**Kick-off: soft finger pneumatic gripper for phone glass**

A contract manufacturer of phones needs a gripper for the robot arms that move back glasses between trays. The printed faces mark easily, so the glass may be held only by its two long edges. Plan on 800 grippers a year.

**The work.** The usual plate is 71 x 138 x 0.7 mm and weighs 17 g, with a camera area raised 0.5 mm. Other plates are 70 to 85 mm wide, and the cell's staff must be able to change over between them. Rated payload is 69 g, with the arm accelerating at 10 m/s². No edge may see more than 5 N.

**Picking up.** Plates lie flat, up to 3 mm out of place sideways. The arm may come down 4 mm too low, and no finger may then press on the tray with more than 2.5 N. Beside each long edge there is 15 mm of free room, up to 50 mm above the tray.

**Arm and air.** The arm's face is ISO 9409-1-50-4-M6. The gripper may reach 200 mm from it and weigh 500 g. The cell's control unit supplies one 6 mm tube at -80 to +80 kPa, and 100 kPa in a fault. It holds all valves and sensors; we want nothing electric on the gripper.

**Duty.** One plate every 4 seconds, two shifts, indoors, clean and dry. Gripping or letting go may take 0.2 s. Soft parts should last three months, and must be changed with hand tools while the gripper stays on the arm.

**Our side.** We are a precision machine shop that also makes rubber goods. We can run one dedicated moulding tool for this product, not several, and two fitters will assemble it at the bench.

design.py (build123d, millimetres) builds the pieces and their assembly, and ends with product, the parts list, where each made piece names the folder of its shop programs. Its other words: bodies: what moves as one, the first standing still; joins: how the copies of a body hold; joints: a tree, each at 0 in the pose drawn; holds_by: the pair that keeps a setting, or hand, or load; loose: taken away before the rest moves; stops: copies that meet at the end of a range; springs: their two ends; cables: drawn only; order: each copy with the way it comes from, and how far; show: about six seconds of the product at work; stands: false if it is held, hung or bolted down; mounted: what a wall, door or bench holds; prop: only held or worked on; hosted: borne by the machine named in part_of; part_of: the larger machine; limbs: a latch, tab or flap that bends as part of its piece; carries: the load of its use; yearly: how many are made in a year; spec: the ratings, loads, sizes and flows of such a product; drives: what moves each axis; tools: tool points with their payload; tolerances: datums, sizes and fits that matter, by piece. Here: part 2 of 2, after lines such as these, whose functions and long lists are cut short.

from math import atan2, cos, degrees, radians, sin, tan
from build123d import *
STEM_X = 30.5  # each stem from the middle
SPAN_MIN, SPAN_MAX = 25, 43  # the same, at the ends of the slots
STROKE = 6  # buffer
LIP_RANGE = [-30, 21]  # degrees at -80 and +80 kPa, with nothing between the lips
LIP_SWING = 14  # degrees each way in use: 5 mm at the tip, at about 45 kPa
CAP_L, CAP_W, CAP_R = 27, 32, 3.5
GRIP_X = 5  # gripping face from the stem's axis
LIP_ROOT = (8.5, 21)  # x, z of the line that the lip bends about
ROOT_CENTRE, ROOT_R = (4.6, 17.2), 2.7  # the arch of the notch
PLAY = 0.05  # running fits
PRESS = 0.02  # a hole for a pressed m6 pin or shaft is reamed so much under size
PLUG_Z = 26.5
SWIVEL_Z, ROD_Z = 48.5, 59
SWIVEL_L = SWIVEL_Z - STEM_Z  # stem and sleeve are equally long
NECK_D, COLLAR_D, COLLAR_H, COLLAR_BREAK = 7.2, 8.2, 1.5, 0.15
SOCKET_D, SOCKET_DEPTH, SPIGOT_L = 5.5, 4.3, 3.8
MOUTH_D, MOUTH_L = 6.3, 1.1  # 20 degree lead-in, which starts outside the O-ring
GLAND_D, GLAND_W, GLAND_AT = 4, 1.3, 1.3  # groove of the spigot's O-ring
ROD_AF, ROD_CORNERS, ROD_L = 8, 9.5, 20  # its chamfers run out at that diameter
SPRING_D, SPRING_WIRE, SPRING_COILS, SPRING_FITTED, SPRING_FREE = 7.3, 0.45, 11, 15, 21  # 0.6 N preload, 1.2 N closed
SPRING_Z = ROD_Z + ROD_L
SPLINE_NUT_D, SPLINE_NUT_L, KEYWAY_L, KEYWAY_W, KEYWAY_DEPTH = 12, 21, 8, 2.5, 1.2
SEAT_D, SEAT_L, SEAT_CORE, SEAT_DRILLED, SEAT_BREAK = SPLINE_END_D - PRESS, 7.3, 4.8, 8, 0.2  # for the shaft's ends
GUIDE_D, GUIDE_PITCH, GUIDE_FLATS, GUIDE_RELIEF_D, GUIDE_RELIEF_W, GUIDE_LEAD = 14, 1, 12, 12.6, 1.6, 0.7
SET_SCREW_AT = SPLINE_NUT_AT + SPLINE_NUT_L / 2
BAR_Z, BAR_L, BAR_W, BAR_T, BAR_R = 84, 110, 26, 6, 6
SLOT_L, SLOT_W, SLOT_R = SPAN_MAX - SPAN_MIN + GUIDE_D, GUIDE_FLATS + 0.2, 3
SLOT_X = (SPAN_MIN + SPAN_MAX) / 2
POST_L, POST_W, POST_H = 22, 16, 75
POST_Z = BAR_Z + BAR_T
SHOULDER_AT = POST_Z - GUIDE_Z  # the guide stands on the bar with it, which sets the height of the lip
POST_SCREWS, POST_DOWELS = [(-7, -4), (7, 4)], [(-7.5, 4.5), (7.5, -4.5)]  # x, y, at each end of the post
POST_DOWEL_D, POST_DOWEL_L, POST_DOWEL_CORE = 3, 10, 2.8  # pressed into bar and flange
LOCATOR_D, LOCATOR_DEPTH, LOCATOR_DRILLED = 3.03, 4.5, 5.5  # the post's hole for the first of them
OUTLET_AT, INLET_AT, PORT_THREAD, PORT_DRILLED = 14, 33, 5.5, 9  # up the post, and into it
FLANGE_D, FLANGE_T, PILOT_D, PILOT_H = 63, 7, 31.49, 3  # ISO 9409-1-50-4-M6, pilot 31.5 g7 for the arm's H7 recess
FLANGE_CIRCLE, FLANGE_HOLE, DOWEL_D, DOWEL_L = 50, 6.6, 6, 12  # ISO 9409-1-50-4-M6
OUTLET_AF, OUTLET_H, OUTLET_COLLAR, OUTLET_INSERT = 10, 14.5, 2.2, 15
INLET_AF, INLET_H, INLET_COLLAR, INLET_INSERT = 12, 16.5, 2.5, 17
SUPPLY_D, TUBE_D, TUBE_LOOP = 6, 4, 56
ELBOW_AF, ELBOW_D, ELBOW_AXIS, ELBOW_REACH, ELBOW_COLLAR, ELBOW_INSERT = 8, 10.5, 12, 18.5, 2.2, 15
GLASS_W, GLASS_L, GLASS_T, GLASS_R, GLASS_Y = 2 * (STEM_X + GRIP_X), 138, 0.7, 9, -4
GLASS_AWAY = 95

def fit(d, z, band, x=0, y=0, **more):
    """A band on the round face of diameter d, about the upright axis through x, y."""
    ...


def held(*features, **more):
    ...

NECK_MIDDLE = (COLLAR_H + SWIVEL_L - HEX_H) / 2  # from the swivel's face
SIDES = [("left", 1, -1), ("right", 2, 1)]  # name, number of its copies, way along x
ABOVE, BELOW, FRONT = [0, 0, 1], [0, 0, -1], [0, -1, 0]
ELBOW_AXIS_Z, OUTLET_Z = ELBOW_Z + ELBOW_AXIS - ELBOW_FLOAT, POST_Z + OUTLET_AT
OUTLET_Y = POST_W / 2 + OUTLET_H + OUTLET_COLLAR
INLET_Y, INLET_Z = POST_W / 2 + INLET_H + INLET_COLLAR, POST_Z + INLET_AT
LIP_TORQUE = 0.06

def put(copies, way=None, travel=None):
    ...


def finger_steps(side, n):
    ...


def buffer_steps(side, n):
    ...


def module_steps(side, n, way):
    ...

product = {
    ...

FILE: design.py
    "tolerances": {
        "Plug": held(),
        "Cap": held(),
        "Swivel stem": held(fit(NECK_D, SWIVEL_L - NECK_MIDDLE, "h8"), fit(SOCKET_D - PLAY, SWIVEL_L + GLAND_AT / 2, "h8"),
                            fit(GLAND_D, SWIVEL_L + GLAND_AT + GLAND_W / 2, "h9")),
        "Sleeve": held(fit(NECK_D, NECK_MIDDLE, "h8"), fit(SOCKET_D, (MOUTH_L + SOCKET_DEPTH) / 2, "H8", ra=0.8)),
        "Clamp half": held(fit(NECK_D, NECK_MIDDLE, "H8")),
        "Rod": held(fit(SEAT_D, ROD_L - SEAT_L / 2, "H7")),
        "Inlet head": held(fit(SEAT_D, SEAT_L / 2, "H7")),
        "Guide": held(fit(SPLINE_NUT_D, SET_SCREW_AT + KEYWAY_L / 2, "H7"),
                      *[{"at": [0, way * GUIDE_FLATS / 2, SHOULDER_AT / 2], "place": 0.02} for way in (-1, 1)]),
        "Bar": held(*[fit(POST_DOWEL_D - PRESS, BAR_T / 2, "H7", x, y, position=0.03) for x, y in POST_DOWELS],
                    *[{"at": [x, way * SLOT_W / 2, BAR_T / 2], "place": 0.02} for x in (-SLOT_X, SLOT_X) for way in (-1, 1)]),
        "Manifold post": held(*[fit(LOCATOR_D, z, "H7", *POST_DOWELS[0], position=0.04) for z in (LOCATOR_DEPTH / 2, POST_H - LOCATOR_DEPTH / 2)]),
        "Arm flange": held(fit(PILOT_D, FLANGE_T + PILOT_H / 2, "h7"), fit(DOWEL_D - PRESS, FLANGE_T / 2, "H7", FLANGE_CIRCLE / 2, position=0.02),
                           *[fit(POST_DOWEL_D - PRESS, FLANGE_T / 2, "H7", x, y, position=0.03) for x, y in POST_DOWELS],
                           datums=[[0, FLANGE_CIRCLE / 2, FLANGE_T], [0, PILOT_D / 2, FLANGE_T + PILOT_H / 2]]),
    },
    "joints": [
        *[{"name": f"{side} span", "type": "slide", "on": "bracket", "moves": f"{side} guide", "at": [way * STEM_X, 0, BAR_Z], "axis": [way, 0, 0],
           "range": [SPAN_MIN - STEM_X, SPAN_MAX - STEM_X], "holds_by": [f"Guide nut-{n}", "Bar-1"]} for side, n, way in SIDES],
        *[{"name": f"{side} buffer", "type": "slide", "on": f"{side} guide", "moves": f"{side} rod", "at": [way * STEM_X, 0, SPRING_Z], "axis": ABOVE,
           "range": [0, STROKE]} for side, n, way in SIDES],
        *[{"name": f"{side} heading", "type": "hinge", "on": f"{side} rod", "moves": f"{side} finger", "at": [way * STEM_X, 0, SWIVEL_Z], "axis": ABOVE,
           "holds_by": [f"Clamp half-{2 * n}", f"Swivel stem-{n}"]} for side, n, way in SIDES],
        # The glass hangs by friction between both lips, and the arm brings the gripper to it
        {"name": "glass", "type": "slide", "on": "right rod", "moves": "glass", "at": [0, 0, 0], "axis": [0, -1, 0], "range": [0, GLASS_AWAY], "loose": True},
    ],
    "limbs": [
        {"name": f"{side} lip", "of": f"Finger-{n}", "box": [[ROOT_CENTRE[0], -CAP_W, -1], [CAP_L, CAP_W, LIP_ROOT[1]]],
         "at": [way * (STEM_X + LIP_ROOT[0]), 0, LIP_ROOT[1]], "axis": [0, -way, 0], "range": LIP_RANGE, "with": [f"Lip skeleton-{n}"]}
        for side, n, way in SIDES
    ],
    # The actuator is the air chamber in each finger, and one line moves both lips together
    "drives": [
        {"joint": f"{side} lip", "by": [f"Finger-{n}", f"{side} lip"], "rated": LIP_TORQUE, "peak": LIP_TORQUE, "speed": 280, "brake": False}
        for side, n, _ in SIDES
    ],
    "tools": [{"on": "Finger-2", "at": [STEM_X + GRIP_X, 0, GLASS_T], "payload_kg": 0.069}],
    "carries": [{"on": ["Finger-1", "Finger-2"], "newtons": 0.7}],
    "stops": [
        *[{"joint": f"{side} span", "at": x - STEM_X, "between": [f"Guide-{n}", "Bar-1"]} for side, n, _ in SIDES for x in (SPAN_MIN, SPAN_MAX)],
        *[{"joint": f"{side} buffer", "at": 0, "between": [f"Inlet head-{n}", f"Guide-{n}"]} for side, n, _ in SIDES],
        *[{"joint": f"{side} buffer", "at": STROKE, "between": [f"Rod-{n}", f"Guide-{n}"]} for side, n, _ in SIDES],
    ],
    "springs": [
        {"copy": f"Buffer spring-{n}", "from": [f"{side} rod", [way * STEM_X, 0, SPRING_Z]], "to": [f"{side} guide", [way * STEM_X, 0, SPRING_Z + SPRING_FITTED]]}
        for side, n, way in SIDES
    ],
    # Supply: one air line of -80 to +80 kPa (100 kPa at most) from the cell's control unit, which holds the valves, the
    # ejector and the pressure sensor. Its 6 mm tube ends at the inlet fitting; the post's gallery feeds both fingers
    # through two equal 4 mm polyurethane tubes. The gripper has no electric part.
    "cables": [
        {"d": TUBE_D, "finish": "blue plastic", "through": [
            ["bracket", [0, way * (OUTLET_Y - OUTLET_INSERT), OUTLET_Z], [0, way, 0]],
            ["bracket", [0, way * (OUTLET_Y + TUBE_D), OUTLET_Z], [0, way, 0]],
            [f"{side} guide", [way * STEM_X / 2, way * TUBE_LOOP, (OUTLET_Z + ELBOW_AXIS_Z) / 2], [way * STEM_X, 0, ELBOW_AXIS_Z - OUTLET_Z]],
            [f"{side} rod", [way * STEM_X, way * (OUTLET_Y + TUBE_D), ELBOW_AXIS_Z], [0, -way, 0]],
            [f"{side} rod", [way * STEM_X, way * (ELBOW_REACH - ELBOW_INSERT), ELBOW_AXIS_Z], [0, -way, 0]],
        ]} for side, _, way in SIDES
    ] + [
        {"d": SUPPLY_D, "finish": "blue plastic", "through": [["bracket", [0, y, INLET_Z], [0, 1, 0]] for y in (INLET_Y - INLET_INSERT, INLET_Y + 5 * SUPPLY_D)]}
    ],
    # Screws, lock nuts and the M5 joints of stems and rods take medium thread lock. The ends of the spline shafts are pressed in
    # with retaining compound, which seals them. The O-rings are greased and the splines oiled.
    "order": [
        put("Manifold post-1"),
        put("Face seal-10", BELOW, 5),
        put("Gallery screw-1", BELOW, 10),
        {"group": "pinned bar", "steps": [put("Bar-1"), put(["Post dowel-1", "Post dowel-2"], ABOVE, 10)]},
        put("@pinned bar", BELOW, 15),
        put(["Post screw-1", "Post screw-2"], BELOW, 15),
        put("Face seal-7", FRONT, 5),
        put(["Face seal-8", "Face seal-9"], [0, 1, 0], 5),
        put(["Inlet fitting-1", "Inlet collar-1"], [0, 1, 0], 10),
        *[put([f"Outlet fitting-{n}", f"Outlet collar-{n}"], [0, way, 0], 10) for _, n, way in SIDES],
        *[finger_steps(side, n) for side, n, _ in SIDES],
        *[buffer_steps(side, n) for side, n, _ in SIDES],
        *[step for module in SIDES for step in module_steps(*module)],
        {"group": "pinned flange", "steps": [put("Arm flange-1"), put("Dowel-1", ABOVE, 10), put(["Post dowel-3", "Post dowel-4"], BELOW, 10)]},
        put("@pinned flange", ABOVE, 10),
        put(["Post screw-3", "Post screw-4"], ABOVE, 20),
        put([f"Arm screw-{k}" for k in (1, 2, 3, 4)], BELOW, 15),
        put("Phone glass-1", BELOW, 5),
    ],
    "show": [
        {"move": {"left lip": LIP_SWING, "right lip": LIP_SWING}, "seconds": 0.4},
        {"move": {"glass": GLASS_AWAY}, "seconds": 0.6},
        {"move": {"left span": SPAN_MAX - STEM_X, "left heading": 45, "right heading": -45}, "seconds": 0.8},
        {"move": {"left span": 0, "left heading": 0, "right heading": 0}, "seconds": 0.8},
        {"move": {"left lip": -LIP_SWING, "right lip": -LIP_SWING}, "seconds": 0.5},
        {"move": {"left lip": LIP_SWING, "right lip": LIP_SWING}, "seconds": 0.5},
        {"move": {"glass": 0}, "seconds": 0.7},
        {"move": {"left lip": 0, "right lip": 0}, "seconds": 0.5},
        {"move": {"left buffer": STROKE, "right buffer": STROKE}, "seconds": 0.7},
        {"move": {"left buffer": 0, "right buffer": 0}, "seconds": 0.7},
    ],
    "spec": {
        "grams": 410,
        "mates": [["Arm flange-1", f"PCD {FLANGE_CIRCLE}"]],
        "loads": [{"on": f"Plug-{n}", "newtons": 150, "way": BELOW} for _, n, _ in SIDES],  # three times the push of 80 kPa on the plug
        "flows": [
            *[{"of": "air", "bar": 1, "in": [0, POST_W / 2 + INLET_H, POST_Z + INLET_AT], "out": [0, way * OUTLET_Y - way, OUTLET_Z], "bore": 2}
              for _, _, way in SIDES],
            *[{"of": "air", "bar": 1, "in": [way * STEM_X, way * (ELBOW_REACH - 1), ELBOW_AXIS_Z], "out": [way * STEM_X, 0, PLUG_Z - 1], "bore": 2}
              for _, _, way in SIDES],
        ],
    },
}
